**Background**
Electronics assemblers solder through-hole joints that a wave or oven can't reach. By hand, quality varies with the operator. They need a four-axis benchtop cartesian soldering robot that one operator loads and starts, and that solders with iron and wire.

**Goals**
- Strokes: 400 x 400 mm level, 100 mm vertical. The iron turns through 330 degrees about the vertical.
- Payload: 20 kg of work and fixture, and 6 kg on the vertical axis, soldering unit included.
- Speeds: 800 mm/s level, 400 mm/s vertical, 600 degrees/s turning.
- Work and fixture up to 140 mm high pass under the raised tip.
- The iron's lean can be set from upright to 15 degrees, and the tip then moves no more than 0.2 mm.
- The tip presses on the joint with 3 to 6 N.
- Solder wire of 0.8 to 1.2 mm is fed at 50 mm/s. The end of the wire and a jam are reported.
- The tip is cleaned between joints without the operator, and changed by hand without losing the wire's aim.

**Constraints**
- 200 a year.
- Bench space 900 mm wide, 1,000 deep and 1,150 high, moving parts and cables included, the operator's start box apart. Mass up to 55 kg.
- 230 V single phase, 550 W. Shop air at 5 bar through a 6 mm tube.
- The customer's teaching pendant has a 25-pole D-sub plug to IEC 60807. Programs also come by USB.
- Stop buttons on machine and start box cut heat, wire and air valves at once. The axes stand within 0.3 s, no load drops, and only a switch on the machine re-arms it.
- Indoors, with flux fumes and solder splashes. The tip runs at up to 400 °C.
- The maker is a small builder of machined and sheet-metal equipment. The volume carries no moulds or casting tools, and fitters assemble each machine by hand.

---

## What one joint asks of each axis

I take 0.2 s for stopping from 800 mm/s, which is 4 m/s². The 20 kg of work and about 1 kg of table then need 21 x 4 = 84 N. The head with its payload comes to about 14 kg, so 56 N. The vertical axis holds about 66 N of payload and its own moving parts. Contact at the tip is only a few newtons, so acceleration and weight size the machine.

## Moving the work, not the portal

A portal that travels over fixed work would drag columns, beam and loaded head, some 25 kg, with most of that mass half a metre above its rails. I move the work on a low table instead, and fix the portal. The table gives one level axis; the head gives the other, along the beam.

The columns are 45 x 70 mm and 475 high. Even as free cantilevers, with 28 N each at beam height, they sway 28 x 520³ / (3 x 69,000 x 310,000) = 0.06 mm.

The price lies in where the work sits. The shaft is 138 mm behind the middle of the table's stroke, so the fixture must reach backward. At 20 kg that offset gives 27 N m, or about 250 N on each runner of a pair 54 mm apart, besides the plain weight.

## One drive for both long axes

A 1.2 N m stepper pulling a belt directly on a 20-tooth, 3 mm pitch pulley moves 60 mm a turn. That is 126 N at standstill and, by the same count as below, 36 N running and 100 N peak: too close to the 84 N that the table asks. A 12 mm ball screw of 16 mm lead, driven 30 to 20 teeth, moves 24 mm a motor turn: 2π x 1.2 / 0.024 = 314 N ideal. I count on 90 N running and 250 N peak. The motor turns at 2,000 rpm, the screw at 3,000.

The belt also folds the motor back beside the screw. In line, it would stick out behind the base.

Two angular contact bearings hold each screw at the driven end; the other end floats. The table runs on two 15 mm miniature rails. The 70 mm beam leaves room for two 12 mm rails, 33 mm apart. The head's weight, taken at the shaft 162 mm out, gives 22 N m, or about 340 N a runner.

## A shaft that lifts and turns

The turning motor could ride on the vertical axis. It would add half a kilogram, 5 N, and one more moving cable. I keep it still, and use a 16 mm ball spline: a nut in the head's floor turns the shaft, and a block above lifts it.

- **Lift.** A 10 mm screw of 12 mm lead, on a 1:1 belt. At 400 mm/s the motor should still give 0.25 N m, about 118 N after losses, against 93 N with friction and the 0.2 s ramp. The 0.5 N m brake holds 2π x 0.5 / 0.012 = 262 N, over three times the weight.
- **Turn.** A 5:1 gearhead and a 24 to 48 tooth belt give 1.2 N m running. Reaching 600 degrees/s in the same 0.2 s allows 1.2 x 0.2 / 10.5 = 0.023 kg m², so a full 6 kg must sit within about 60 mm of the axis.

With the shaft fully down, 5 N sideways at the tip bends it 0.11 mm. The push of the iron at full lean has 1.4 N sideways.

## Keeping the tip in one place

The iron hangs on an arc of 110 mm radius centred on the tip. A curved tongue runs in its groove with 0.04 mm of play over 46 mm, so the tip moves 0.04 / 46 x 110 = 0.1 mm. The lean runs from -10 to 16.5 degrees.

A 10 mm air cylinder at 5 bar pushes with 39 N, far too much for a pad. It therefore moves a holder that floats 5 mm on a spring of 1.4 to 2.6 N. With about 2.4 N of the iron's own weight, the tip presses with 3.8 to 5 N.

The steel barrel has a neck with a 0.6 mm wall, 24 mm long. It passes about 0.015 W/K, so 5 W at most with 350 K across it. The tip is a plug-in cartridge under a knurled nut. The wire needle swings 78 degrees aside between two stops, and comes back to its aim.

## Wire in, solder off

A 16 mm knurled wheel with 0.13 N m pushes the wire with 16 N. A sprung lever with a ball bearing closes the nip, and a knob sets its force. The lever's heel works a switch when the wire ends; the motor's encoder shows a jam. The guides and needle are bored for wire of 0.8 to 1.2 mm; other sizes need other ones.

The cleaner stands at the head's right end. One jet blows the tip, and a second cools the solder in a bin. For joints low down it takes the last 30 to 40 mm of the head's stroke, and low work must pass to the left of it.

## Shapes that need no moulds

At 200 a year, long pieces are sawn from six simple aluminium extrusions, and only their seats are milled. That asks for a constant section with screw ports, slots and lips drawn in. Bearing seats are bored in 6061 bar. Panels are laser-cut, and many are folded: 5052 for the base's front and deck, galvanised steel for its rear and trays, stainless for the cleaner, painted steel for the controller. Round pieces are turned. Only the corner caps, head cap, belt cover and start box have free shapes, and these are sintered in PA12. Motors, screws, rails, spline, bearings, belts, valves and supplies are bought.

## Cables, air and the stop

The head's leads rise inside the right column and pass through a cable carrier behind the beam. The iron's harness loops over the head. Below it, cables and tubes circle a 180 mm disc with slack for the turn. Holes of 24 mm let a motor's plug through.

Both stop buttons lie in series in a safety relay. It cuts heater, wire and valves at once, and the axes after 0.3 s. As drawn, the lift's brake falls only then. Air pressure stays on, because the slide valve's spring return uses it to lift the iron off the work.

## Building it and reaching it again

The table axis is built on its bed, then cross bars, trays, sides and columns follow. Each column's front sleeve locates it; the rear one stands in a slot 0.6 mm longer than itself, so 0.3 mm of error in their spacing doesn't keep the column off. The beam and the head come as preassembled groups. The head cover's screws sit below the feeder, where a key reaches them. To reach the base, the table comes off first, then cover strip, saddle and deck panels, the right one after the cleaner.

## Against the brief

- **Strokes and turn:** the axes give 400, 400, 100 mm and 330 degrees. For low joints the stroke along the beam is missed: they lose 30 to 40 mm at the right end to the cleaner. Are 360 mm enough there? That is a question for the buyer, as a longer stroke would need a wider portal.
- **Payloads and speeds:** the forces suffice on paper; to be tested. The table has only 6 N in hand over its running force, before friction and the motor's own inertia, so each ramp draws on the 250 N peak. The turn needs its load near the axis.
- **Height under the tip:** met, 157 mm against 140. The tip comes down to 57 mm above the table, so the fixture must raise the joints at least that far.
- **Lean:** met, 16.5 degrees against 15. The groove's play moves the tip 0.1 mm of the 0.2 allowed; what a new tip's length adds is to be tested. At 15 degrees, each millimetre that the contact spring gives also shifts the tip sin 15° = 0.26 mm sideways, which the joint's program must take back with the level axes.
- **Contact force:** 3.8 to 5 N worked out; the drag of cables is to be tested.
- **Wire:** 50 mm/s met, as π x 16 mm at one turn a second; switch and encoder report the wire's end and a jam; feeding of each wire size to be tested.
- **Cleaning and tip change:** provided; how clean the tip gets is to be tested.
- **Bench space:** met, about 810 x 900 x 1,000 mm against 900 x 1,000 x 1,150, with a 400 mm fixture at the rear of its travel. The tubes set the width by swinging 200 mm from the shaft. At the head's right end a column's corner is only √(43² + 104²) = 113 mm from the shaft, so they would strike it. They must be led closer in, and their sweep near the columns is to be tested.
- **Mass:** about 48 kg, an estimate, against 55.
- **Power:** met on paper only with a heater limit that the model doesn't have yet, and with supplies that lose no more than 15%. They give 550 W together, so flat out the mains would have to give 550 / 0.85 = 647 W. The solder board must therefore hold the heater to 60 W, unless the processor tells it that the axes stand or creep. Wire, valves and logic take up to 46 W beside it, so the mains gives (350 + 60 + 46) / 0.85 = 536 W at most. At a joint the heater has its full 150 W. That leaves 0.85 x 550 - 196 = 271 W for the drive supply, far more than standing axes take. What this costs in tip heat has to be tried. With only 14 W in hand, the supplies' data must confirm the 15% before they are ordered. The real draw is to be tested. Base and controller each need a mains lead.
- **Air, pendant, USB:** met, with a 6 mm elbow on a regulator for 0.5 to 7 bar, a 25-pole D-sub socket and a USB B socket.
- **Fumes and splashes:** not shown. Strip and covers shield the drives, but the lowered spline shaft stands bare below the head; a seal against flux must be chosen for its nut.
- **Stop:** heat, wire and valves are cut at once, and only the reset switch on the front re-arms the relay. That no load drops isn't met yet: as drawn, the lift motor and its brake lose their current together, and the vertical load sinks until the brake grips. The lift's driver must drop the brake as soon as the axis stands, which leaves 0.3 - 0.2 = 0.1 s for it to grip while the motor still holds. Should the mains fail, both would still lose their current together. The 0.2 s of braking, the brake's time to grip, and how far the vertical axis sinks when the mains fail, are to be tested. The turning axis has no brake.
- **Volume:** met, with no moulds.

One more weak spot remains. If a loaded table runs into its buffers at full speed, 7 J in 6 mm pulls each foot screw of the bearing block with about 2.9 kN on average, and more at the peak. The screws' preload and their threads in the block must be worked out for that peak before release. Those screws need checking after a crash.

## A stroke that waits for the buyer

If 360 mm aren't enough for low joints, beam, screw, rails and portal have to be worked out anew, some 40 mm longer and still within the 900 mm of bench. The model that follows doesn't have this. The stroke stays as drawn until the buyer answers.

design.py (build123d, millimetres) builds the pieces and their assembly, and ends with product, the parts list, where each made piece names the folder of its shop programs. Part 1 of 6:

FILE: design.py
"""Four-axis benchtop soldering robot: table (X), head (Y), shaft (Z) and iron (R), with wire feeder, tip cleaner, soldering controller and start box."""
import collections
import functools
import math

from build123d import *


RIGHT, LEFT, BACK, FRONT, UP, DOWN = (1, 0, 0), (-1, 0, 0), (0, 1, 0), (0, -1, 0), (0, 0, 1), (0, 0, -1)
CUT, BOTH = Mode.SUBTRACT, (-1, 1)
PITCH = {2: 0.4, 3: 0.5, 4: 0.7, 5: 0.8, 6: 1, 8: 1.25}  # ISO 261, coarse
CLEAR = {3: 3.4, 4: 4.5, 5: 5.5, 6: 6.6, 8: 9}  # ISO 273, medium
SPOT = {3: 6, 4: 8, 5: 10, 6: 11}  # counterbores for ISO 4762 heads
CLINCH_HOLE, STUD_D = {3: 4.2, 4: 5.4}, 4
LEAD_IN, SEAM, FLAT = 0.5, 0.2, 0.5
DOWEL, PRESS = (3, 16), 0.02  # ISO 8734; the hole that keeps a dowel is reamed so much under
SLIP = 0.02  # the back plate's holes are reamed so much over, and take up the scatter between two dowels

# Strokes, and where the axes stand
STROKE, Z_STROKE, SLIDE_STROKE, FLOAT = 400, 100, 15, 5
R_RANGE = (-180, 150)  # it reaches all four sides of a joint; the longer way unwinds the cables
TABLE_U, HEAD_U = -200, -27  # from mid travel

# Base
BASE_W, BASE_FRONT, BASE_REAR, UNDER_Z, DECK_Z = 600, 30, 638, 20, 105
HALF_W, SIDE_IN, SIDE_WALL, SIDE_TOP = BASE_W / 2, 200, 4, 6
SIDE_FOOT_W, SIDE_FOOT_T, LEDGE_W, LEDGE_T = 44, 9, 12, 6
T_SLOT_Z, T_SLOT_OPEN, T_SLOT_LIP, T_SLOT_W, T_SLOT_DEEP = 80, 6.2, 3, 11.4, 9.2  # for slot 6 nuts
PORT_X, PORT_Z, PORT_W = 262, (26, 97), 12  # screw bosses in the side members
BAR_HALF, BAR_W, BAR_T, BAR_Y, BAR_ROW = 286, 60, 15, (-1, 500), 46
BAR_SIDE_X, BAR_BED_X, TRAY_SCREW_X, SKIRT_SCREW_X, SKIRT_SCREW_Z = (212, 236), 33, (120, 176), (-278, 0, 278), 11
FOOT_X, FOOT_Y = 236, (110, 595)
CABLE_HOLE, CABLE_HOLE_X, CABLE_HOLE_Z = 24, 282, 60  # a motor's plug passes beside two cables
KEY_HOLE, COLUMN_SLEEVE, SLEEVE_SUNK = 14, (8.4, 10, 8), 3  # the columns' screws go straight up through plugged holes and dowel sleeves
SLEEVE_SLOT = (10.04, 10.6)  # a column's front sleeve locates it; the rear one stands in this slot, and only keeps it from turning
DECK_EARTH, SIDE_EARTH = (170, -150), (470, 45)
DECK_T, DECK_IN, DECK_SCREW_X, DECK_SCREW_PITCH = 3, 24, (45.5, 193.5), 170
DECK_MID = (BASE_FRONT + BASE_REAR) / 2
DECK_SCREW_Y = [DECK_MID + k * DECK_SCREW_PITCH for k in (-1.5, -0.5, 0.5, 1.5)]
PANEL_T, NOSE, WAIST, SKIRT_Z = 2, (-17, 64), (-3, 54), 5
FASCIA = Location(Plane((0, 0, DECK_Z), x_dir=RIGHT, z_dir=(0, NOSE[1] - DECK_Z, -NOSE[0])))
SKIRT = Location(Plane((0, WAIST[0], 0), x_dir=RIGHT, z_dir=FRONT))
STOP_AT, KEY_AT, WINDOW_AT = (-258, -22), [(-217, -18), (-178, -18)], (-109, -18)  # on the fascia
BLANK_AT, BLANK, BLANK_SCREWS, BLANK_T = (-201, 33), (108, 28), 98, 1
PORTS_AT, PORTS, PORTS_SCREWS, PORTS_WINDOW = (218, 34), (132, 32), 124, (112, 26)  # the connector plate
PENDANT_AT, PENDANT_SCREWS, USB_AT, RESET_AT = (238, 40), 47.04, (171, 40), (168, 27)  # D-sub 25 after IEC 60807
PENDANT_CUT, PENDANT_FLANGE, PENDANT_BODY, PENDANT_SHELL, JACK_HOLE = (42.5, 11.4), (53, 12.5, 1), (41.3, 10.7, 9), (38.4, 7.9, 6), 3.2  # shell size B, mounted from behind
BUTTON_HOLE, WINDOW_CUT, USB_CUT, RESET_CUT = 16.2, (33, 17), (13, 11), (8, 6)
FLANGE_SCREW = (278, 21)
CAP_PROUD, CAP_LOW, CAP_WALL, EAR_T = 2, 3, 2.5, 6
REAR_T, INLET_AT, FAN_AT, REAR_SOCKETS, REAR_EARTH = 1.5, (-150, 62), (110, 60), [(165, 78), (165, 48)], (-100, 36)
REAR = Location(Plane((0, BASE_REAR + REAR_T, 0), x_dir=LEFT, z_dir=BACK))
INLET_CUT, INLET_SCREWS, FAN_S, FAN_T, FAN_SCREWS = (27.5, 47.5), 40, 60, 15, 50  # IEC 60320 C14 with switch and fuse
TRAY_T, TRAY_IN, TRAY_OUT = 1.5, 43, 199
TRAY_Z = UNDER_Z + TRAY_T
SUPPLY_AT, SUPPLY, SUPPLY_HOLES = (-120, 330), (215, 115, 30), (150, 50)
RELAY_AT, RELAY, RELAY_HOLES, EARTH_AT = (-120, 140), (90, 45, 62), 102, (-165, 490)
BOARD_T, BOARD_EDGE, STANDOFF = 1.6, 5, 8
MAIN_BOARD, DRIVER_BOARD, SOLDER_BOARD = (124, 130), (60, 84), (90, 86)
# The middles of the boards' plugs
MAIN_PLUGS = dict(supply=(-44, 54), bus=(0, 56), field=(36, 56), stop=(-54, 0), panel=(-22, -56), pendant=(30, -56))
DRIVER_PLUGS = dict(supply=(-9, -33), motor=(0, 33), encoder=(24, 12), bus=(-24, 0))
SOLDER_PLUGS = dict(supply=(-28, 36), stop=(-3, 36), heater=(26, 29), head=(34, 0), feeder=(22, -37), link=(6, -37), keypad=(-11, -37), valve=(-28, -37), panel=(-39, 2))
MAIN_AT, DRIVER_AT = (120, 140), [(86, 290), (154, 290), (86, 410), (154, 410)]
STRIP_W, STRIP_Y, STRIP_Z, STRIP_T, STRIP_LIP = 76, (13, 637), 117, 3, (4, 1)
STRIP_END_L, STRIP_END_SCREW, POST_D = 12, 22, 16

# The drive that X and Y share: u along the travel, v across, w up from the channel's floor
X_AXIS = Location(Plane((0, 326, 38), x_dir=BACK, z_dir=UP))
Y_AXIS = Location(Plane((12, 626, 623), x_dir=RIGHT, z_dir=FRONT))
SCREW_D, SCREW_LEAD, SCREW_W, JOURNAL, DRIVE_END = 12, 16, 40, 8, 6
NUT_D, NUT_L, NUT_FLANGE, NUT_FLATS, NUT_FLANGE_T, NUT_PCD = 24, 40, 40, 30, 10, 32
BLOCK_U, BLOCK_T, BLOCK_HALF, BLOCK_H, BLOCK_FOOT_V, BLOCK_BOLTS = 256, 16, 22, 62, 15, (34, 32)
END_U, BUMPER, BUFFER, BUFFER_V = BLOCK_U + BLOCK_T, (10, 5), (14, 22), 16  # two buffers meet the carriage's ribs 2 past the stroke, and take about 7 J in the next 6
B608, B686, B624, B6801, B71807 = (8, 22, 7), (6, 13, 5), (4, 13, 5), (12, 21, 5), (35, 47, 7)  # ISO 15
SHOULDER_U, PLATE_T, PULLEY_U, SHIM = END_U - 2 * B608[2], 6, 279, 0.5  # shims of DIN 988 take the end play out of each screw's fixed bearings
CARRIAGE_L, CARRIAGE_W, CARRIAGE_T, RUNNER_U = 96, 13, 6.5, 27
RIB_V, RIB_T, RIB_L, RIB_TOP, RIB_SCREW_U = 19, 7, 64, 68, 26
BRACKET_L, BRACKET_TOP, BRACKET_SCREW = 26, 56, (7, 11)
RAIL_L, SENSOR_U, SENSOR_W, SENSOR_GAP = 500, -240, 16, 1.5
# Miniature rails: width, height, hole pitch, depth of the counterbore; runner's height, gap, width, length, its holes along and across, and their depth
RAIL_15 = dict(w=15, h=10, pitch=40, sink=4.5, top=16, gap=4, wide=32, long=42, along=20, across=25, deep=4)
RAIL_12 = dict(w=12, h=8, pitch=25, sink=4.5, top=13, gap=3, wide=27, long=35, along=15, across=20, deep=3.5)
RAIL_9 = dict(w=9, h=6.5, pitch=20, sink=3.5, top=10, gap=2, wide=20, long=29, along=10, across=15, deep=3)
X_RAIL_V, Y_RAIL_V, X_SEAT = 19, 16.5, CARRIAGE_W - RAIL_15["top"]
BED_HALF, BED_IN, BED_LIP, BED_UNDER, CHANNEL_H, BED_RELIEF, SEAT_SLACK, SEAT_R = 42, 37, 50, UNDER_Z - 38, 64, (9, 8), 1.5, 7.5
BED_START, BED_FLOOR, BED_SKIM, BLOCK_SUNK = BASE_FRONT - X_AXIS.position.Y, 0.5, 60, 5.5
SADDLE_T, TABLE_HALF, TABLE_H, TABLE_LEG, TABLE_T, TABLE_SCREW = 6, 48, 13, 9, 7, (36, 43.5)
FIXTURE_HOLES, DOWEL_PITCH, DOWEL_D = (70, 50), 70, 5
# Belts: pitch, width, back, land, half a tooth; groove depth and width; pulley's hub length, flange thickness and face
HTD3 = dict(pitch=3, w=9, back=0.8, land=0.38, tooth=[(0.35, 1.15), (0.65, 0.94), (0.85, 0.55), (0.95, 0)], deep=1.28, wide=2, hub=7.5, flange=1.2, face=10.3)
AXIS_BELT, Z_BELT, R_BELT = (HTD3, 78, 20, 30), (HTD3, 56, 32, 32), (HTD3, 79, 48, 24)  # teeth of belt, driven and driving pulley; only the driven pulley has flanges
NEMA_23 = dict(side=56.4, holes=47.14, thread=4, pilot=38.1, boss=1.6, shaft=8, reach=21, corner=4, through=5.1, flange=5)
NEMA_17 = dict(side=42.3, holes=31, thread=3, pilot=22, boss=2, shaft=5, reach=24, corner=4.5)
GEARED_17 = dict(NEMA_17, shaft=8)
AXIS_MOTOR_L, Z_MOTOR_L, R_MOTOR_L, FEED_MOTOR_L, BRAKE_L, ENCODER_L, TENSION, X_MOTOR_DROP = 56, 48, 64, 34, 28, 14, 1.5, 6
MOTOR_PLUG, MOTOR_SOCKET = (16, 10, 8), (14, 7, 6)


def centres(kind, teeth, n1, n2):
    """The distance between two pulleys' axes that a belt of so many teeth gives."""
    r1, r2, c = n1 * kind["pitch"] / math.tau, n2 * kind["pitch"] / math.tau, teeth * kind["pitch"] / 2
    for _ in range(40):
        a = math.asin((r1 - r2) / c)
        c = (teeth * kind["pitch"] - r1 * (math.pi + 2 * a) - r2 * (math.pi - 2 * a)) / (2 * math.cos(a))
    return c


X_MOTOR = (math.sqrt(centres(*AXIS_BELT) ** 2 - X_MOTOR_DROP ** 2), SCREW_W - X_MOTOR_DROP)
Y_MOTOR = (0, SCREW_W - centres(*AXIS_BELT))

# Gantry
COLUMN, COLUMN_WALL, COLUMN_TOP, COLUMN_PORT, COLUMN_GROOVE, COLUMN_HOLE_Z = (45, 70), 4, 580, 23, (3, 1.5), 440
COLUMN_X, COLUMN_Y = HALF_W - COLUMN[0] / 2, BASE_REAR - COLUMN[1] / 2
HARNESS_D, CLIP_T, CLIP_REACH, CLIP_Z = 10, 1.2, 13, (300, 480)  # P-clips behind the right column
BEAM_PLATE_T, BEAM_SCREW_X = 8, (-169, 0, 169)
BEAM_HALF, BEAM_BACK, BEAM_WALL, BEAM_LIP, BEAM_SHOULDER, BEAM_START = 35, 10, 4, (23.5, 10), 1, -306
BEAM_COVER_W, BEAM_CAP_T, BEAM_CAP_SCREWS = 29, 6, [(s * 29, w) for s in BOTH for w in (-5, 59)]
BELT_COVER_L, BELT_COVER_BACK, BELT_COVER_WALL, BELT_COVER_SCREWS = 31, -73, 2, [(s * 25, w) for s in BOTH for w in (SCREW_W, Y_MOTOR[1])]
GUTTER_U, GUTTER_V, GUTTER_W, GUTTER_T, GUTTER_LIP, GUTTER_SCREW_U = (-300, 150), (-35, 9), 76, 2, 16, (-285, -75, 135)
CHAIN_Y, CHAIN_W, CHAIN_H, CHAIN_PITCH, CHAIN_BEND, CHAIN_RUN, CHAIN_END_L = 683, 48, 34, 38, 30, 4, 34
CHAIN_Z, CHAIN_R = Y_AXIS.position.Z + GUTTER_V[0] + GUTTER_T + CHAIN_H / 2, CHAIN_PITCH / 2 / math.sin(math.radians(CHAIN_BEND / 2))

# Head: the origin lies on the shaft's axis, in the head's underside
HEAD = Pos(Y_AXIS.position.X + HEAD_U, 464, 552)
HEAD_HALF, HEAD_FRONT, HEAD_BACK, HEAD_H, HEAD_R, CAP_Z, COVER_T, HEAD_CAP_WALL = 32, -28, 94, 286, 6, 233, 2, 1.8
COVER_SCREW_Z, CAP_SCREW_Y = (30, 130), 8  # below the feeder, where a key reaches them
INNER, SPINE_Y, SHELF_SCREW_X, HEAD_HOLE = HEAD_HALF - COVER_T, 86, 26, (-8, 136)
HOUSING_Z, MIDDLE_Z, TOP_Z, LIFT_Z = (0, 20), (60, 76), (230, 246), (184, 214)
SHELF_EDGE_Z, SHELF_DOWEL_Z, HOUSING_DOWEL_X, HOUSING_POCKET, LIFT_REAR = 4.5, 4, 17, (0, 52, 40, 38, 6), 41
MOTOR_Y, MOTOR_POCKET, R_MOTOR_Y, R_MOTOR_Z, Z_MOTOR_Z = 64, 44, centres(*R_BELT), 48, 241
R_BRACKET, R_BRACKET_T, R_BRACKET_LEG, R_BRACKET_SCREW_X = (59, 42), 4, 9, 25
SPLINE_D, SPLINE_Z, SPLINE_NUT_D, SPLINE_NUT_Z, KEYWAY = 16, (-47, 222), 31, (6, 56), (3.5, 2, 17.5)  # cylindrical ball spline nut of size 16
R_PULLEY_Z, Z_PULLEY_Z, R_BEARING_Z, LOCKNUT_SPACER = 23, 247, (3, 13), (12.1, 14.8, 1)
Z_SCREW_D, Z_LEAD, Z_DRIVE_L, Z_NUT, Z_NUT_FLANGE, Z_NUT_HOLES = 10, 12, 23, (20, 24), (34, 22, 5), (23.4, 13.5)
Z_SCREW = (-8, MOTOR_Y - math.sqrt(centres(*Z_BELT) ** 2 - 8 ** 2))
GUIDE, GUIDE_D, GUIDE_BUSH, GUIDE_IN = (19, 26), 8, (15, 24), 6
Z_SENSOR, R_SENSOR_Z, Z_BUMPER, FLAG_R, FLAG_ANGLE, R_STOP_PIN = (9, 14), 56, (-17, 8), 23, 125, (4, 28)
R_SENSOR, R_STOP = [(FLAG_R * math.cos(math.radians(FLAG_ANGLE + a)), FLAG_R * math.sin(math.radians(FLAG_ANGLE + a))) for a in (R_RANGE[0] + 5, sum(R_RANGE) / 2 + 180)]
Z_SENSOR_Z = LIFT_Z[1] + 8  # the shaft meets its bumper with the lift block 5 short of the sensor
RETAINER, GUIDE_KEEPER = 0.02, (GUIDE[0], GUIDE[1] + 10.5)  # play for retaining compound, and the screw that keeps the bush
SPACER_D, SLEEVE_LOW, SLEEVE_LAND, SLEEVE_KEY_ANGLE, FLAG_D, FLAG_Z, PRELOAD_NUT = 38.5, -1, 33.5, 270, 40, (49.5, 55.5), (42, 6)
PRELOAD_NUT_Z = R_PULLEY_Z + HTD3["hub"] + 2 * HTD3["flange"] + HTD3["face"]
R_KEEPERS = [(26.5 * math.cos(math.radians(a)), 26.5 * math.sin(math.radians(a))) for a in range(45, 360, 90)]
Z_KEEPERS = [(Z_SCREW[0] + s * 14, Z_SCREW[1]) for s in BOTH]
ARM_X, ARM_Z, ARM_T, ARM_SCREWS = (-30, 4), (150, CHAIN_Z + 2 * CHAIN_R - CHAIN_H / 2 - HEAD.position.Z), 4, [(-22, 160), (-4, 160)]  # the carrier's bracket
# The harness's loop over the head, with the air tube beside it, and the corners at which both are tied, with their lean
LOOP = [(18, 662, 772), (-8, 612, 800), (-52, 572, 836), (-72, 572, 871), (-117, 572, 925), (-130, 572, 957), (-111, 572, 985), (-70, 568, 994), (-16, 552, 978), (22, 545, 936), (41, 543, 890)]
TUBE_BESIDE, LOOP_TIES, TIE = 9, {4: -31, 10: -15}, (3.6, 1)

# Iron unit: the origin lies at the tip; t runs across the iron, n to the rear and s up along it
TILT, TIP_DROP = 10, 270
TOOL = HEAD * Pos(0, 0, -TIP_DROP)
IRON = TOOL * Rot(0, TILT, 0)
DISC_D, DISC_T, DISC_Z, HUB_D, HUB_L, HUB_PCD, HUB_SCREW_Z, SHAFT_FLAT = 180, 5, TIP_DROP + SPLINE_Z[0], 28, 39, 22, (12, 29), 1
TOOL_POST_X, TOOL_POST_Y, TOOL_POST_LOW, TOOL_POST_PITCH = (-57, -37), (30, 42), 88, 11
TOOL_POST_HOLE = 5.5  # the post shifts 0.75 each way under the disc, to centre the tip on the shaft's axis
ARC_R, ARC_W, ARC_Y, ARC_SPAN, ARC_SLOT, ARC_BOLTS, LOCK_ANGLE, TICK_STEP, TICK = 110, 18, (22.2, 30), (-47, 32), (-13.5, 20), (-28.5, -23), 3.5, 5, (3, 0.3)
TONGUE_W, TONGUE_H, TONGUE_PLAY, GROOVE_END, ARC_DOWEL_PITCH = 10, 2, 0.04, -16.7, 12
SLIDE_T, SLIDE_N, SLIDE_S, SLIDE_AT, SLIDE_RAIL_S, SLIDE_RAIL_L = (-12, 34), (16, 22), (58, 182), 22, 98, 60
CYLINDER_T, CYLINDER_N, CYLINDER_S, ROD_N, ROD_D, CYLINDER_BOLTS, CYLINDER_PORTS = (11, 33), (-9, 16), (129, 177), -1, 6, [(14, 136), (30, 171)], (162, 137)
HOLDER_S, HOLDER_D, HOLDER_N, HOLDER_END, SPRING_SEAT, STEM_D, STEM_L = (83, 105), 26, (-6.5, 6), 33.5, (5.8, 10), 4, 25
HOLDER_SUNK = 3  # the heads of the runner's screws lie flush, and their tips stay 0.5 off the floors of its holes
HOLDER_MID, ROD_END_S, STEM_HEAD_S = sum(HOLDER_S) / 2, HOLDER_S[1] + FLOAT, HOLDER_S[1] + FLOAT - STEM_L
TIP_POINT, TIP_CONE, TIP_D, TIP_FLANGE, TIP_L, HEATER_D, HEATER_S = 1.2, 16, 11, (12.6, 3), 46, 6, 13
BARREL_D, BARREL_SEAT, BARREL_THREAD, BARREL_BORE, SLEEVE_NUT_D, SLEEVE_NUT_S, HANDLE_D, HANDLE_TOP, PLUG_THREAD = 14, 15, 10, 8, 18, (40, 54), 18, 176, 12
NECK_D, NECK_BORE, NECK_S = 12.2, 11, (56, HOLDER_S[0] - 3)  # the barrel's thin neck lets about 3 W through to the holder
NEEDLE_ANGLE, NEEDLE_S, NEEDLE_D, NEEDLE_NOSE, NEEDLE_BORES, SWIVEL_AT, SWIVEL_D, SWIVEL_END = 33, (13, 48), 6, (2.6, 8), (1.5, 2.4), 31, 10, 7
WIRE_TUBE, TUBE_GRIP, TUBE_WAY = 4, 5, 26  # the PTFE tube screws into M4; tube, guides and needle suit wire of 0.8 to 1.2, and change with it
NEEDLE_ROD_N, NEEDLE_ROD_D, NEEDLE_ROD_L, NEEDLE_ARM, NEEDLE_ARM_EDGE = -18, 5, 90, 10, 7
NEEDLE_STOP, NEEDLE_STOP_FACE, NEEDLE_COLLAR = (28, 6), 5, (5.02, 10, 6)
NEEDLE_SWING = 2 * math.degrees(math.acos((HANDLE_D / 2 + NEEDLE_STOP_FACE) / -NEEDLE_ROD_N))
SWIVEL = (-SWIVEL_AT * math.sin(math.radians(NEEDLE_ANGLE)), SWIVEL_AT * math.cos(math.radians(NEEDLE_ANGLE)))

# Wire feeder, in the head's coordinates
FEEDER_X, FEEDER_Y, FEEDER_Z, FEEDER_FLOOR, FEEDER_WALL, FEEDER_END = (44, 108), (33, 64), (144, 236), 58, 5, 14
WHEEL_AT, WHEEL_D, WHEEL_Y, WHEEL_HUB, WIRE_Y = (69, sum(FEEDER_Z) / 2), 16, (45, 51, 58), 14, 48
WIRE_X, ROLLER_X = WHEEL_AT[0] + WHEEL_D / 2 + 0.5, WHEEL_AT[0] + (WHEEL_D + B624[1]) / 2
LEVER_TAIL, LEVER_TOP, LEVER_SWING, LEVER_ROOM = (92, 101), 275, 6, 2.6  # the roller opens 2.3
LEVER_PIVOT, LEVER_Y, LEVER_TOE, KNOB_Z, KNOB_TIP, KNOB_STEM, KNOB_HEAD, SPRING_PIN = (96, 212), (52.1, 57.9), 86, 166, 100, 12, (12, 6), (3, 2.5)
WIRE_GUIDE_L, WIRE_GUIDE_HEAD, WIRE_GUIDE_BORES, WIRE_GUIDE_WAY, FUNNEL = 40, (9, 6), (1.8, 2.5), 27.5, (3.2, 3.6)  # the funnel's mouth and rim
LEVER_HEEL = ROLLER_X - 4.5
WIRE_SWITCH_LEAF, WIRE_SWITCH_SET, WIRE_SWITCH_HEEL = (10.8, 3.2, 0.3), 6.1, 8  # from the switch's holes to its leaf's end, midway between changing over and bottoming, and to the lever's heel
TRIP_SCREW_L, TRIP_SCREW_OUT = 12, 2  # a set screw through the heel, set at assembly 0.3 past the switch's click and held by threadlocker; its tail guides the spring
WIRE_SWITCH, WIRE_SWITCH_AT, WIRE_SWITCH_PITCH, WIRE_SWITCH_LEAD = (6.5, 12.8, 5.8), (LEVER_HEEL - WIRE_SWITCH_HEEL, 169), 6.5, (64, 163, 8)  # with no wire in the nip, the screw in the lever's heel presses this switch; the thinnest wire lifts it off the leaf
DOOR_X, DOOR_Z, DOOR_T, DOOR_WINDOW, DOOR_SCREWS = (48, 102), (146, 232), 2, 22, [(92, 151), (62, 227)]
DOOR_PIVOT_SUNK = 3.4  # the pivot's shoulder bottoms here, and leaves 0.6 for the wave washer that holds the door where it is put
FEEDER_PLATE_T, FEEDER_LEG_X, FEEDER_STEP_X, FEEDER_PLATE_END, FEEDER_SHOULDER, FEEDER_CROWN = 3, 8, 36, 148, 283, (103, 25)
FEEDER_PLATE_SCREWS = [(18, 165), (18, 215)]
JUNCTION, JUNCTION_AT, JUNCTION_HOLES = (24, 24, 36), [(60, 265), (106, 162)], (14, 24)
VALVE, VALVE_AT, VALVE_HOLES, VALVE_PORTS = (28, 22, 53), (133, 201), (18, 36), 16
SPOOL_POST_X, SPOOL_POST_D, SPINDLE_Z, SPINDLE_X, SPINDLE_D, SPIGOT_D, COLLAR, COLLAR_X = 50, 10, 348, (32, 141), 14, 8, (29, 10), (33, 140)

# Tip cleaner: the origin lies at the box's lower front left corner
CLEANER = Pos(187, 385, 110)
CLEANER_SIZE, HOOD_T, CLEANER_FOOT, CLEANER_NOTCH, CLEANER_KNOB_Z, CLEANER_TAB = (66, 120, 93), 2, 16, (14, 52, 62), 81, (24, 20)
SHELF_X, SHELF_Y, SHELF_T, SHELF_LOW, SHELF_SCREW_Y, CLEANER_SCREW_Y = 3, (-23, 118), 2, -42, (-8, 55), (12, 108)
CURTAIN_AT, CURTAIN_D, CURTAIN_L, NOZZLE_D, NOZZLE_L, JET_THREAD, JET_L, JET_BORE = (43, 36), 44, 26, 16, 8, 12, 16, 2.5
NOZZLE_AT = (HEAD.position.Y - CLEANER.position.Y, 78)  # it aims at the tip, with the head at its right end and the shaft 95 down
BIN_T, BIN_LIP, BIN_REAR, BIN_CLEAR, HOOD_LIP = 1, 20, 70, 6, 14
BIN_GUIDE_X, BIN_GUIDE_H, BIN_PLAY, FLARE = (17, 60), 14, 0.3, (10, 6)

# Soldering controller: the origin lies on the bench, under the stand's front left corner
CONTROLLER = Pos(303, 563, 0)
CASE_W, CASE_T, CASE_LIP, CASE_SCREW_IN, LID_LIP = 70, 1.2, 16, (10, 14), 8
STAND_Y, STAND_Z, CASE_Y, CASE_Z = (0, 167), (3, 155), (9, 177), (155, 345)
VENT_Y, VENT_Z, VENTS, VENT = (66, 133), (179, 317), 15, (24, 4.5)
DISPLAY_Z, DISPLAY, DISPLAY_CUT, SWITCH_PLATE_Z, SWITCH_PLATE, SWITCH_PLATE_T, SWITCH_Z, SWITCH_PITCH = 287, 62, 54, 209, (60, 62), 1, 190, 29
KEYPAD_TAIL, KEYPAD_TAIL_V = (12, 0.4, 30), -23
REGULATOR_AT, REGULATOR_SCREWS, THROTTLE_AT, THROTTLE_HOLE = (35, -20, 74), (42, 26), (58, 122), 10.2
HANGER_Y, HANGER_H, HANGER_SLOT_Y = (12, 64), 30, (24, 52)
HEATER_SUPPLY, HEATER_SUPPLY_HOLES, HEATER_SUPPLY_AT, HEATER_SUPPLY_IN = (159, 97, 30), (117, 77), (122, 255), 2  # a screw that enters it deeper comes near live parts
SOLDER_BOARD_AT, STAND_VALVE_AT, STAND_INLET_Z, STAND_EARTH, RISER, CASE_FEET = (104, 106), (54, 40), 36, (118, 22), (45, 62, 22), [(48, y) for y in (40, 92, 144)]
CASE_SOCKETS, CASE_EARTH, AIR_HOLES, AIR_OUT, AIR_HOLE = [(48, 190), (48, 220)], (46, 232), [(60, 40), (10, 128), (10, 114)], (54, 100), 8

# Start box: the origin lies on the bench, under its middle
START = Pos(416, 73, 0) * Rot(0, 0, 27)
START_BOX, START_WALL, START_R, START_BASE, START_BASE_T, START_SCREWS, START_EARS = (164, 52, 52), 3, 5, 190, 3, (150, 35), 178
START_BAND, START_POST, START_RECESS, START_SEAM = 8, 7, 2, (1, 1)  # the top band, the corner posts, and the groove under the band
START_KEY_U, START_STOP_U, GLAND_Z, KEY_FRAME = (-50, -23, 4), 51, 26, (84, 22, 1)
START_PLUG = Pos(379, 263, 0) * Rot(0, 0, 20)

# Springs
CONTACT_SPRING = dict(wire=0.4, outer=5.5, active_coils=8, free_length=21, fitted_length=SPRING_SEAT[1] + FLOAT)  # it presses the iron down by 1.4 to 2.6 N on top of its own 2.4; each joint's program sets the force by how far Z goes on
LEVER_SPRING = dict(wire=0.7, outer=5, active_coils=8, free_length=16, fitted_length=KNOB_TIP - LEVER_TOE)  # 33 N on wire of 1, and 10 to 50 by the knob


# ---------------------------------------------------------------- Features that the pieces share

def facing(at, way):
    return Location(Plane(at, z_dir=way))


def span(size, middle=0):
    return middle - size / 2, middle + size / 2


def grid(along, across, middle=(0, 0)):
    return [(middle[0] + a * along / 2, middle[1] + b * across / 2) for a in BOTH for b in BOTH]


def polar(radius, angle):
    """The point so far from the origin, at that angle from +y toward +x."""
    return radius * math.sin(math.radians(angle)), radius * math.cos(math.radians(angle))


def mirrored(half):
    """A whole outline from its right half."""
    return [*half, *[(-p[0], *p[1:]) for p in half[::-1]]]


def block(x, y, z, mode=Mode.ADD):
    with Locations((min(x), min(y), min(z))):
        Box(abs(x[1] - x[0]), abs(y[1] - y[0]), abs(z[1] - z[0]), align=Align.MIN, mode=mode)


def rod(d, length, at=(0, 0, 0), way=UP, mode=Mode.ADD):
    with Locations(facing(at, way)):
        Cylinder(d / 2, length, align=(Align.CENTER, Align.CENTER, Align.MIN), mode=mode)


def face_of(points):
    """The face within corners (x, y) or (x, y, radius)."""
    edges, ends = [], []
    for k, p in enumerate(points):
        at, r = Vector(*p[:2]), p[2] if len(p) > 2 else 0
        a, b = ((Vector(*q[:2]) - at).normalized() for q in (points[k - 1], points[(k + 1) % len(points)]))
        half = math.acos(max(-1, min(1, a.dot(b)))) / 2
        ends.append((at + a * (r / math.tan(half)), at + (a + b).normalized() * (r / math.sin(half) - r), at + b * (r / math.tan(half))) if r else (at, None, at))
    for (_, _, last), (first, middle, end) in zip(ends[-1:] + ends, ends):
        edges += [Edge.make_line(last, first)] if (first - last).length > 1e-6 else []
        edges += [Edge.make_three_point_arc(first, middle, end)] if middle else []
    face = Face(Wire(edges))
    return face if face.normal_at().Z > 0 else -face


def contour(points, mode=Mode.ADD):
    add(face_of(points), mode=mode)


def folded(points, t):
    """The section of a sheet of thickness t, which lies to the left of the points and is bent to an inner radius of t."""
    near, far = [], []
    for k, p in enumerate(points):
        ways = [(Vector(*b) - Vector(*a)).normalized() for a, b in zip(points[max(k - 1, 0):], points[max(k - 1, 0) + 1:k + 2])]
        n, m = (Vector(-w.Y, w.X) for w in (ways[0], ways[-1]))
        q, turn = Vector(*p) + (n + m) * (t / (1 + n.dot(m))), ways[0].cross(ways[-1]).Z
        near.append((*p, 0 if len(ways) < 2 else 2 * t if turn > 0 else t))
        far.append((q.X, q.Y, 0 if len(ways) < 2 else t if turn > 0 else 2 * t))
    contour(near + far[::-1])


def spun(profile):
    """The solid that the outline (diameter, z) gives about z."""
    return Solid.revolve(Plane.XZ * face_of([(p[0] / 2, *p[1:]) for p in profile]), 360, Axis.Z)


def turned(profile, mode=Mode.ADD):
    add(spun(profile), mode=mode)


def hole(points, way, profile):
    with Locations(*[facing(p, way) for p in points]):
        add(spun([(0, 0), *profile]), mode=CUT)


def drilled(points, way, d, depth):
    hole(points, way, [(d, 0), (d, depth), (0, depth)])


def tapped(points, way, m, depth, blind=True):
    core, floor = round(m - PITCH[m] + 0.01, 1), depth + 2 * PITCH[m] + 0.5
    hole(points, way, [(m, 0), (m, depth), *([(core, depth), (core, floor), (0, floor + 0.3 * core)] if blind else [(0, depth)])])


def countersunk(points, way, m, depth):
    hole(points, way, [(2.24 * m, 0), (CLEAR[m], (2.24 * m - CLEAR[m]) / 2), (CLEAR[m], depth), (0, depth)])


def counterbored(points, way, m, sunk, depth):
    hole(points, way, [(SPOT[m], 0), (SPOT[m], sunk), (CLEAR[m], sunk), (CLEAR[m], depth), (0, depth)])


def seat(points, way, d, depth, beyond=0, through=0):
    """An H7 bore with a lead-in; a smaller hole may run on beyond its shoulder."""
    hole(points, way, [(d + 2 * LEAD_IN, 0), (d, LEAD_IN), (d, depth), *([(beyond, depth), (beyond, through), (0, through)] if beyond else [(0, depth)])])


def pilot(d):
    """The drill that goes before a reamer."""
    return round(d - 0.2, 1)


def reamed(points, way, d, depth):
    """A blind H7 hole for a dowel, with a lead-in."""
    hole(points, way, [(d + 2 * LEAD_IN, 0), (d, LEAD_IN), (d, depth), (pilot(d), depth), (pilot(d), depth + 0.6), (0, depth + 0.6 + 0.3 * pilot(d))])


def slotted(points, way, width, depth, length):
    """A blind slot along y for a second dowel, with a lead-in."""
    for at in points:
        for more, deep, taper in ((0, depth, 0), (2 * LEAD_IN, LEAD_IN, 45)):
            with BuildSketch(Plane(at, x_dir=BACK, z_dir=way)) as sketch:
                SlotOverall(length + more, width + more)
            extrude(sketch.sketch, amount=deep, taper=taper, mode=CUT)


def windows(plane, cuts, depth):
    """Openings behind a plane: (x, y, diameter), or (x, y, width, height, corner radius)."""
    with BuildSketch(plane) as sketch:
        for x, y, *size in cuts:
            with Locations((x, y)):
                Circle(size[0] / 2) if len(size) == 1 else contour([(a, b, size[2]) for a, b in corners(span(size[0]), span(size[1]))])
    extrude(sketch.sketch, amount=-depth, mode=CUT)


def corners(x, y, r=0):
    return [(a, b, r)[:3 if r else 2] for a, b in ((x[0], y[0]), (x[1], y[0]), (x[1], y[1]), (x[0], y[1]))]


def across_y(y):
    """The plane at y that shows x to the right and z upward; it looks to the front."""
    return Plane.XZ.offset(-y)


def board_holes(size, middle=(0, 0)):
    return grid(size[0] - 2 * BOARD_EDGE, size[1] - 2 * BOARD_EDGE, middle)


def rail_holes(rail, length):
    count = int((length - 12) // rail["pitch"]) + 1
    return [(k - (count - 1) / 2) * rail["pitch"] for k in range(count)]


def runner_holes(rail, v):
    return [p for middle in grid(2 * RUNNER_U, 2 * v) for p in grid(rail["along"], rail["across"], middle)]


def motor_slots(frame, at, along):
    """Slots for a stepper's pilot and screws, long enough to tighten its belt."""
    cuts = [(at, frame["pilot"] + 0.4), *[(p, CLEAR[frame["thread"]]) for p in grid(frame["holes"], frame["holes"], at)]]
    return [(*p, d + TENSION * (along == 0), d + TENSION * (along == 1), d / 2) for p, d in cuts]


# ---------------------------------------------------------------- Base

def side_section():
    """Outline and hollow of the right side member's extrusion, as (x, z)."""
    lip, floor, deck = HALF_W - T_SLOT_LIP, HALF_W - T_SLOT_DEEP, DECK_Z - DECK_T
    slot = [(HALF_W, -T_SLOT_OPEN / 2), (lip, -T_SLOT_OPEN / 2), (lip, -T_SLOT_W / 2), (floor, -T_SLOT_W / 2)]
    outside = [(SIDE_IN, UNDER_Z), (HALF_W, UNDER_Z, 1), *[(x, T_SLOT_Z + z) for x, z in slot], *[(x, T_SLOT_Z - z) for x, z in slot[::-1]], (HALF_W, DECK_Z, 1), (SIDE_IN, DECK_Z),
               (SIDE_IN, deck), (SIDE_IN - LEDGE_W, deck), (SIDE_IN - LEDGE_W, deck - LEDGE_T), (SIDE_IN, deck - LEDGE_T)]
    (p0, p1), (s0, s1), low, top, out = span(PORT_W, PORT_X), span(T_SLOT_W + 6, T_SLOT_Z), UNDER_Z + SIDE_WALL, DECK_Z - SIDE_TOP, HALF_W - SIDE_WALL
    inside = [(SIDE_IN + SIDE_WALL, UNDER_Z + SIDE_FOOT_T), (SIDE_IN + SIDE_FOOT_W, UNDER_Z + SIDE_FOOT_T), (SIDE_IN + SIDE_FOOT_W, low), (p0, low), (p0, PORT_Z[0] + PORT_W / 2), (p1, PORT_Z[0] + PORT_W / 2), (p1, low), (out, low),
              (out, s0), (floor - 3, s0), (floor - 3, s1), (out, s1), (out, top), (p1, top), (p1, PORT_Z[1] - PORT_W / 2), (p0, PORT_Z[1] - PORT_W / 2), (p0, top), (SIDE_IN + SIDE_WALL, top)]
    return outside, [inside]


def extruded(section, plane, length):
    outside, hollows = section
    with BuildSketch(plane) as sketch:
        contour(outside)
        for hollow in hollows:
            contour(hollow, CUT)
    extrude(sketch.sketch, amount=length)


def side_member():
    ports = [COLUMN_Y + s * COLUMN_PORT for s in BOTH]
    with BuildPart() as member:
        extruded(side_section(), across_y(BASE_REAR), BASE_REAR - BASE_FRONT)
        tapped([(x, y + BAR_ROW, UNDER_Z) for x in BAR_SIDE_X for y in BAR_Y] + [(FOOT_X, y, UNDER_Z) for y in FOOT_Y], UP, 6, SIDE_FOOT_T, blind=False)
        tapped([(DECK_SCREW_X[1], y, DECK_Z - DECK_T) for y in DECK_SCREW_Y], DOWN, 3, LEDGE_T, blind=False)
        drilled([(COLUMN_X, y, DECK_Z) for y in ports], DOWN, CLEAR[8], SIDE_TOP)
        reamed([(COLUMN_X, ports[0], DECK_Z)], DOWN, COLUMN_SLEEVE[1], SLEEVE_SUNK)
        slotted([(COLUMN_X, ports[1], DECK_Z)], DOWN, SLEEVE_SLOT[0], SLEEVE_SUNK, SLEEVE_SLOT[1])
        drilled([(COLUMN_X, y, UNDER_Z) for y in ports], UP, KEY_HOLE, SIDE_WALL)
        tapped([(PORT_X, BASE_FRONT, z) for z in PORT_Z], BACK, 4, 11)
        tapped([(PORT_X, BASE_REAR, z) for z in PORT_Z], FRONT, 4, 11)
    return member.part


def make_right_side_member():
    with BuildPart() as member:
        add(side_member())
        drilled([(CABLE_HOLE_X, COLUMN_Y, DECK_Z)], DOWN, CABLE_HOLE, SIDE_TOP)
        drilled([(SIDE_IN, COLUMN_Y, CABLE_HOLE_Z)], RIGHT, CABLE_HOLE, SIDE_WALL)
    return member.part


def make_left_side_member():
    with BuildPart() as member:
        add(side_member())
        tapped([(SIDE_IN, *SIDE_EARTH)], RIGHT, 4, SIDE_WALL, blind=False)
        mirror(about=Plane.YZ, mode=Mode.REPLACE)
    return member.part


def make_cross_bar():
    with BuildPart() as bar:
        block(span(2 * BAR_HALF), (0, BAR_W), (0, BAR_T))
        countersunk([(s * x, BAR_ROW, 0) for s in BOTH for x in (*BAR_SIDE_X, BAR_BED_X)], UP, 6, BAR_T)
        tapped([(s * x, BAR_ROW, 0) for s in BOTH for x in TRAY_SCREW_X], UP, 4, BAR_T, blind=False)
        tapped([(x, 0, SKIRT_SCREW_Z - UNDER_Z + BAR_T) for x in SKIRT_SCREW_X], BACK, 3, 8)
    return bar.part


def make_deck_panel():
    with BuildPart() as panel:
        block((DECK_IN, SIDE_IN - SEAM), span(BASE_REAR - BASE_FRONT - 2 * SEAM), (0, DECK_T))
        countersunk([(x, y - DECK_MID, DECK_T) for x in DECK_SCREW_X for y in DECK_SCREW_Y], DOWN, 3, DECK_T)
        drilled([(*DECK_EARTH, DECK_T)], DOWN, STUD_D, DECK_T)
    return panel.part


SKIRT_PLATE_SCREWS = [(x, z) for (middle, z), pitch in ((BLANK_AT, BLANK_SCREWS), (PORTS_AT, PORTS_SCREWS)) for x in span(pitch, middle)]


def make_front_panel():
    with BuildPart() as panel:
        with BuildSketch(Plane.YZ):
            folded([(BASE_FRONT, DECK_Z), (0, DECK_Z), NOSE, WAIST, (WAIST[0], SKIRT_Z)], PANEL_T)
        extrude(amount=BAR_HALF - SEAM, both=True)
        windows(Plane(FASCIA), [*[(*p, BUTTON_HOLE) for p in (STOP_AT, *KEY_AT)], (*WINDOW_AT, *WINDOW_CUT, 1)], PANEL_T)
        windows(Plane(SKIRT), [*[(x, SKIRT_SCREW_Z, CLEAR[3]) for x in SKIRT_SCREW_X], (*BLANK_AT, BLANK[0] - 28, BLANK[1] - 10, 2), (*PORTS_AT, *PORTS_WINDOW, 2),
                               *[(*p, CLINCH_HOLE[3]) for p in SKIRT_PLATE_SCREWS]], PANEL_T)
        drilled([(s * FLANGE_SCREW[0], FLANGE_SCREW[1], DECK_Z) for s in BOTH], DOWN, CLEAR[3], PANEL_T)
    return panel.part


def make_blank_plate():
    with BuildPart() as plate:
        with BuildSketch():
            RectangleRounded(*BLANK, 2)
            with GridLocations(BLANK_SCREWS, 1, 2, 1):
                Circle(CLEAR[3] / 2, mode=CUT)
        extrude(amount=BLANK_T)
    return plate.part


def make_connector_plate():
    """Drawn where it lies on the skirt."""
    with BuildPart() as plate:
        with BuildSketch():
            contour(corners(span(PORTS[0], PORTS_AT[0]), span(PORTS[1], PORTS_AT[1]), 2))
        extrude(amount=BLANK_T)
        windows(Plane.XY.offset(BLANK_T), [(*PENDANT_AT, *PENDANT_CUT, 1), (*PENDANT_AT, PENDANT_SCREWS + JACK_HOLE, JACK_HOLE, JACK_HOLE / 2), (*USB_AT, *USB_CUT, 1), (*RESET_AT, *RESET_CUT, 1),
                                           *[(x, PORTS_AT[1], CLEAR[3]) for x in span(PORTS_SCREWS, PORTS_AT[0])]], BLANK_T)
    return plate.part


def make_right_corner_cap():
    shape = [(BASE_FRONT, DECK_Z), (-CAP_PROUD, DECK_Z, 3), (NOSE[0] - CAP_PROUD, NOSE[1] - 1, 3), (WAIST[0] - CAP_PROUD - 1, WAIST[1] - 1, 2), (WAIST[0] - CAP_PROUD - 1, CAP_LOW, 2), (BASE_FRONT, CAP_LOW)]
    ears, ear_y, under = (PORT_X - PORT_W / 2, BAR_HALF + 1), (BASE_FRONT - EAR_T, BASE_FRONT), DECK_Z - PANEL_T
    with BuildPart() as cap:
        with BuildSketch(Plane.YZ.offset(BAR_HALF)):
            contour(shape)
        extrude(amount=HALF_W - BAR_HALF)
        chamfer(cap.faces().sort_by(Axis.X)[-1].edges().filter_by(lambda e: e.center().Y < BASE_FRONT - 1 and e.center().Z > CAP_LOW), 0.8)
        block((BAR_HALF, HALF_W - CAP_WALL), (0, ear_y[0]), (CAP_LOW + CAP_WALL, under - PORT_W), CUT)
        block(ears, ear_y, (UNDER_Z + SEAM, PORT_Z[0] + PORT_W / 2))
        block(ears, ear_y, (under - PORT_W, under))
        block((FLANGE_SCREW[0] - 7, ears[1]), (FLANGE_SCREW[1] - 7, BASE_FRONT), (under - PORT_W, under))
        drilled([(PORT_X, ear_y[0], z) for z in PORT_Z], BACK, CLEAR[4], EAR_T)
        drilled([(*FLANGE_SCREW, under)], DOWN, 4, 8)  # for a heat-set insert
    return cap.part


def make_left_corner_cap():
    with BuildPart() as cap:
        add(make_right_corner_cap())
        mirror(about=Plane.YZ, mode=Mode.REPLACE)
    return cap.part


def inlet_cuts(x, y):
    return [(x, y, *INLET_CUT, 2), *[(x + s * INLET_SCREWS / 2, y, CLINCH_HOLE[3]) for s in BOTH]]


def make_rear_panel():
    """Seen from behind."""
    grille = [(-FAN_AT[0] + 7 * k, FAN_AT[1], 4, 2 * math.sqrt(27 ** 2 - (7 * k) ** 2), 2) for k in range(-3, 4)]
    with BuildPart() as panel:
        block(span(BASE_W), (UNDER_Z, DECK_Z), (-REAR_T, 0))
        windows(Plane.XY, [*[(s * PORT_X, z, CLEAR[4]) for s in BOTH for z in PORT_Z], *inlet_cuts(-INLET_AT[0], INLET_AT[1]), (-REAR_EARTH[0], REAR_EARTH[1], STUD_D), *grille,
                           *[(-x, z, CLEAR[4]) for x, z in grid(FAN_SCREWS, FAN_SCREWS, FAN_AT)], *[(-x, z, BUTTON_HOLE) for x, z in REAR_SOCKETS]], REAR_T)
    return panel.part


def tray(side, cuts):
    """A floor tray, with slots that let the fan's air out."""
    block((side * TRAY_IN, side * TRAY_OUT), (BASE_FRONT, BASE_REAR - 1), (0, TRAY_T))
    block((side * SEAM, side * TRAY_IN), (X_AXIS.position.Y + END_U + 1, BASE_REAR - 1), (0, TRAY_T))  # under the belt
    vents = [(side * (70 + 10 * k), 200 + 7 * side, 4, 20, 2) for k in range(11)]
    windows(Plane.XY.offset(TRAY_T), [*[(side * x, y + BAR_ROW, CLEAR[4]) for x in TRAY_SCREW_X for y in BAR_Y], *vents, *cuts], TRAY_T)


SUPPLY_SCREWS = grid(SUPPLY_HOLES[1], SUPPLY_HOLES[0], SUPPLY_AT)
RELAY_SCREWS = [(RELAY_AT[0] + s * RELAY_HOLES / 2, RELAY_AT[1]) for s in BOTH]
STANDOFFS = board_holes(MAIN_BOARD, MAIN_AT) + [p for at in DRIVER_AT for p in board_holes(DRIVER_BOARD, at)]


def make_supply_tray():
    with BuildPart() as sheet:
        tray(-1, [*[(*p, CLEAR[4]) for p in SUPPLY_SCREWS], *[(*p, CLINCH_HOLE[4]) for p in RELAY_SCREWS], (*EARTH_AT, STUD_D)])
    return sheet.part


def make_board_tray():
    with BuildPart() as sheet:
        tray(1, [(*p, CLINCH_HOLE[3]) for p in STANDOFFS])
    return sheet.part


def board(size):
    with BuildSketch() as sketch:
        RectangleRounded(*size, 2)
        with Locations(*board_holes(size)):
            Circle(1.6, mode=CUT)
    extrude(sketch.sketch, amount=BOARD_T)


def make_processor_board():
    with BuildPart() as pcb:
        board(MAIN_BOARD)
    return pcb.part

def make_driver_board():
    with BuildPart() as pcb:
        board(DRIVER_BOARD)
    return pcb.part


def make_solder_board():
    with BuildPart() as pcb:
        board(SOLDER_BOARD)
    return pcb.part


def strip_section():
    half, (lip, drop) = STRIP_W / 2, STRIP_LIP
    return mirrored([(half - lip, -STRIP_T), (half - lip, -STRIP_T - drop), (half, -STRIP_T - drop), (half, 0, 1)]), []


STRIP_ENDS = (STRIP_Y[0] + STRIP_END_L / 2, STRIP_Y[1] - STRIP_END_L / 2)
STRIP_POSTS = [X_AXIS.position.Y + s * (BLOCK_U + BLOCK_T / 2) for s in BOTH]


def make_cover_strip():
    with BuildPart() as strip:
        extruded(strip_section(), across_y(STRIP_Y[1]), STRIP_Y[1] - STRIP_Y[0])
        countersunk([(0, y, 0) for y in STRIP_POSTS] + [(s * STRIP_END_SCREW, y, 0) for s in BOTH for y in STRIP_ENDS], DOWN, 3, STRIP_T)
    return strip.part


def make_strip_end():
    height = STRIP_Z - STRIP_T - DECK_Z
    with BuildPart() as end:
        block(span(STRIP_W - 2 * STRIP_LIP[0] - 1), span(STRIP_END_L), (0, height))
        tapped([(s * STRIP_END_SCREW, 0, height) for s in BOTH], DOWN, 3, height, blind=False)
    return end.part


def make_strip_post():
    height = STRIP_Z - STRIP_T - X_AXIS.position.Z - BLOCK_H
    with BuildPart() as post:
        turned([(CLEAR[3], 0), (POST_D - 1, 0), (POST_D, 0.5), (POST_D, height - 0.5), (POST_D - 1, height), (CLEAR[3], height)])
    return post.part


# ---------------------------------------------------------------- X and Y axes

BLOCK_FEET = [(a * (BLOCK_U + BLOCK_T / 2), b * BLOCK_FOOT_V) for a in BOTH for b in BOTH]
NUT_SCREWS = grid(NUT_PCD / math.sqrt(2), NUT_PCD / math.sqrt(2), (0, SCREW_W))
PLATE_SCREWS = grid(*BLOCK_BOLTS, (0, SCREW_W))
RIB_SCREWS = grid(2 * RIB_SCREW_U, 2 * RIB_V)


def bed_section():
    return mirrored([(BED_RELIEF[0], BED_UNDER + BED_RELIEF[1]), (BED_RELIEF[0], BED_UNDER), (BED_HALF, BED_UNDER), (BED_HALF, CHANNEL_H - LEDGE_T), (BED_LIP, CHANNEL_H - LEDGE_T), (BED_LIP, CHANNEL_H), (BED_IN, CHANNEL_H), (BED_IN, BED_FLOOR)]), []


def make_bed():
    with BuildPart() as bed:
        extruded(bed_section(), Plane.YZ.offset(BED_START), END_U - BED_START)
        block((BED_START, END_U), span(BED_SKIM), (0, BED_FLOOR), CUT)  # the bearing blocks' seat, milled with the rails'
        windows(Plane.XY.offset(BED_FLOOR), [(0, s * (X_RAIL_V + SEAT_SLACK / 2), RAIL_L + 2 * SEAT_R + 1, RAIL_15["w"] + SEAT_SLACK, SEAT_R) for s in BOTH], BED_FLOOR - X_SEAT)  # rail seats, with a shoulder on the inner side
        tapped([(u, s * X_RAIL_V, X_SEAT) for s in BOTH for u in rail_holes(RAIL_15, RAIL_L)], DOWN, 3, 8)
        counterbored([(*p, BED_UNDER) for p in BLOCK_FEET], UP, 5, BLOCK_SUNK, -BED_UNDER)
        tapped([(y + BAR_ROW - X_AXIS.position.Y, s * BAR_BED_X, BED_UNDER) for s in BOTH for y in BAR_Y], UP, 6, 12)
        tapped([(y - X_AXIS.position.Y, s * DECK_SCREW_X[0], CHANNEL_H) for s in BOTH for y in DECK_SCREW_Y], DOWN, 3, LEDGE_T, blind=False)
        tapped([(SENSOR_U, -BED_HALF, SENSOR_W)], BACK, 5, BED_HALF - BED_IN, blind=False)
    return bed.part


def beam_section():
    inner, lip = BEAM_HALF - BEAM_WALL, CHANNEL_H - BEAM_LIP[1]
    return mirrored([(BEAM_HALF, -BEAM_BACK, 1), (BEAM_HALF, CHANNEL_H, 1), (BEAM_LIP[0], CHANNEL_H), (BEAM_LIP[0], lip), (inner, lip), (inner, BEAM_SHOULDER)]), []


BEAM_SCREWS = [(x - Y_AXIS.position.X, w) for x in BEAM_SCREW_X for w in (-BEAM_BACK / 2, CHANNEL_H - BEAM_LIP[1] / 2)]


def make_beam():
    with BuildPart() as beam:
        extruded(beam_section(), Plane.YZ.offset(BEAM_START), END_U - BEAM_START)
        block((BEAM_START, END_U), span(2 * Y_RAIL_V + RAIL_12["w"]), (0, BEAM_SHOULDER), CUT)  # both rails' seat, between two shoulders
        tapped([(u, s * Y_RAIL_V, -BEAM_BACK) for s in BOTH for u in rail_holes(RAIL_12, RAIL_L)], UP, 3, BEAM_BACK, blind=False)
        counterbored([(*p, -BEAM_BACK) for p in BLOCK_FEET], UP, 5, BLOCK_SUNK, BEAM_BACK)
        tapped([(SENSOR_U, 0, -BEAM_BACK)], UP, 5, BEAM_BACK, blind=False)
        tapped([(u, 0, -BEAM_BACK) for u in GUTTER_SCREW_U], UP, 4, BEAM_BACK, blind=False)
        tapped([(u, -BEAM_HALF, w) for u, w in BEAM_SCREWS], BACK, 4, 7.5)
        tapped([(BEAM_START, *p) for p in BEAM_CAP_SCREWS], RIGHT, 4, 9.5)
    return beam.part


def carriage(rail, v):
    top = CARRIAGE_W + CARRIAGE_T
    block(span(CARRIAGE_L), span(2 * v + rail["wide"] + 1), (CARRIAGE_W, top))
    for s in BOTH:
        block(span(RIB_L), span(RIB_T, s * RIB_V), (top, RIB_TOP))
    drilled([(*p, CARRIAGE_W) for p in runner_holes(rail, v)], UP, CLEAR[3], CARRIAGE_T)
    drilled([(*p, top) for p in runner_holes(rail, v)], DOWN, SPOT[3], 3.5)
    tapped([(*p, RIB_TOP) for p in RIB_SCREWS], DOWN, 4, 10)
    countersunk([(BRACKET_SCREW[0], s * BRACKET_SCREW[1], CARRIAGE_W) for s in BOTH], UP, 4, CARRIAGE_T)


def make_table_carriage():
    with BuildPart() as part:
        carriage(RAIL_15, X_RAIL_V)
    return part.part


def make_head_carriage():
    with BuildPart() as part:
        carriage(RAIL_12, Y_RAIL_V)
    return part.part


def make_nut_bracket():
    with BuildPart() as bracket:
        block(span(BRACKET_L), span(2 * RIB_V - RIB_T - SEAM), (CARRIAGE_W + CARRIAGE_T, BRACKET_TOP))
        seat([(-BRACKET_L / 2, 0, SCREW_W)], RIGHT, NUT_D, BRACKET_L)
        tapped([(-BRACKET_L / 2, *p) for p in NUT_SCREWS], RIGHT, 4, 11.5)
        tapped([(BRACKET_SCREW[0], s * BRACKET_SCREW[1], CARRIAGE_W + CARRIAGE_T) for s in BOTH], UP, 4, 10)
    return bracket.part


def bearing_block():
    """Its inner face lies at u = 0. Its screws have 0.25 of play each way, and are tightened with the nut run up to it."""
    block((0, BLOCK_T), span(2 * BLOCK_HALF), (0, BLOCK_H))
    tapped([(BLOCK_T / 2, s * BLOCK_FOOT_V, 0) for s in BOTH], UP, 5, 14)
    tapped([(BLOCK_T / 2, 0, BLOCK_H)], DOWN, 3, BLOCK_H - SCREW_W - B608[1] / 2 + 0.5, blind=False)
    tapped([(BLOCK_T, s * BUFFER_V, SCREW_W) for s in BOTH], LEFT, 4, BLOCK_T, blind=False)


def make_fixed_block():
    with BuildPart() as part:
        bearing_block()
        seat([(BLOCK_T, 0, SCREW_W)], LEFT, B608[1], 2 * B608[2] + SHIM, B608[1] - 4, BLOCK_T)
        tapped([(BLOCK_T, *p) for p in PLATE_SCREWS], LEFT, 4, BLOCK_T, blind=False)
    return part.part


def make_floating_block():
    with BuildPart() as part:
        bearing_block()
        seat([(BLOCK_T, 0, SCREW_W)], LEFT, B608[1], BLOCK_T)
    return part.part


def motor_plate(v, w, motor, along):
    """Drawn as (v, w); it also holds the fixed bearings' outer rings."""
    with BuildSketch() as sketch:
        contour(corners(v, w, 4))
    extrude(sketch.sketch, amount=PLATE_T)
    windows(Plane.XY.offset(PLATE_T), [(0, SCREW_W, B608[1] - 4), *[(*p, CLEAR[4]) for p in PLATE_SCREWS], *motor_slots(NEMA_23, motor, along)], PLATE_T)


def make_table_motor_plate():
    with BuildPart() as plate:
        motor_plate((-BLOCK_HALF - 4, X_MOTOR[0] + 32), (4, CHANNEL_H - 1), X_MOTOR, 0)
    return plate.part


def make_head_motor_plate():
    with BuildPart() as plate:
        motor_plate(span(62), (Y_MOTOR[1] - 30.5, BLOCK_H - 0.5), Y_MOTOR, 1)
        tapped([(*p, PLATE_T) for p in BELT_COVER_SCREWS], DOWN, 3, PLATE_T, blind=False)
    return plate.part


TABLE_SCREWS = grid(2 * TABLE_SCREW[0], 2 * TABLE_SCREW[1])
TABLE_DOWELS = [(s * DOWEL_PITCH / 2, 0) for s in BOTH]


def make_saddle():
    with BuildPart() as saddle:
        block(span(CARRIAGE_L), span(2 * TABLE_HALF), (0, SADDLE_T))
        countersunk([(*p, SADDLE_T) for p in RIB_SCREWS], DOWN, 4, SADDLE_T)
        tapped([(*p, SADDLE_T) for p in TABLE_SCREWS], DOWN, 3, SADDLE_T, blind=False)
    return saddle.part


def make_table():
    with BuildPart() as table:
        block(span(CARRIAGE_L), span(2 * TABLE_HALF), (0, TABLE_H))
        block(span(CARRIAGE_L), span(2 * (TABLE_HALF - TABLE_LEG)), (0, TABLE_H - TABLE_T), CUT)
        counterbored([(*p, TABLE_H) for p in TABLE_SCREWS], DOWN, 3, 6.5, TABLE_H)
        tapped([(*p, TABLE_H) for p in grid(*FIXTURE_HOLES)], DOWN, 5, TABLE_T, blind=False)
        seat([(*p, TABLE_H) for p in TABLE_DOWELS], DOWN, DOWEL_D, TABLE_T)
    return table.part


# ---------------------------------------------------------------- Gantry

def column_section():
    (a, b), (wide, deep), wall = (COLUMN[0] / 2, COLUMN[1] / 2), COLUMN_GROOVE, COLUMN_WALL
    outside = mirrored([(wide / 2, deep - b), (wide / 2, -b), (a, -b, 1.5), (a, b, 1.5), (wide / 2, b), (wide / 2, b - deep)])
    duct = corners(span(COLUMN[0] - 2 * wall), span(2 * COLUMN_PORT - 4 * wall), 2)
    cells = [corners((s * 2 * wall, s * (a - wall)), (t * (COLUMN_PORT - wall), t * (b - wall)), 2) for s in BOTH for t in BOTH]
    ports = [corners(span(6.8), span(6.8, t * COLUMN_PORT), 3.4) for t in BOTH]  # core size of M8
    return outside, [duct, *cells, *ports]
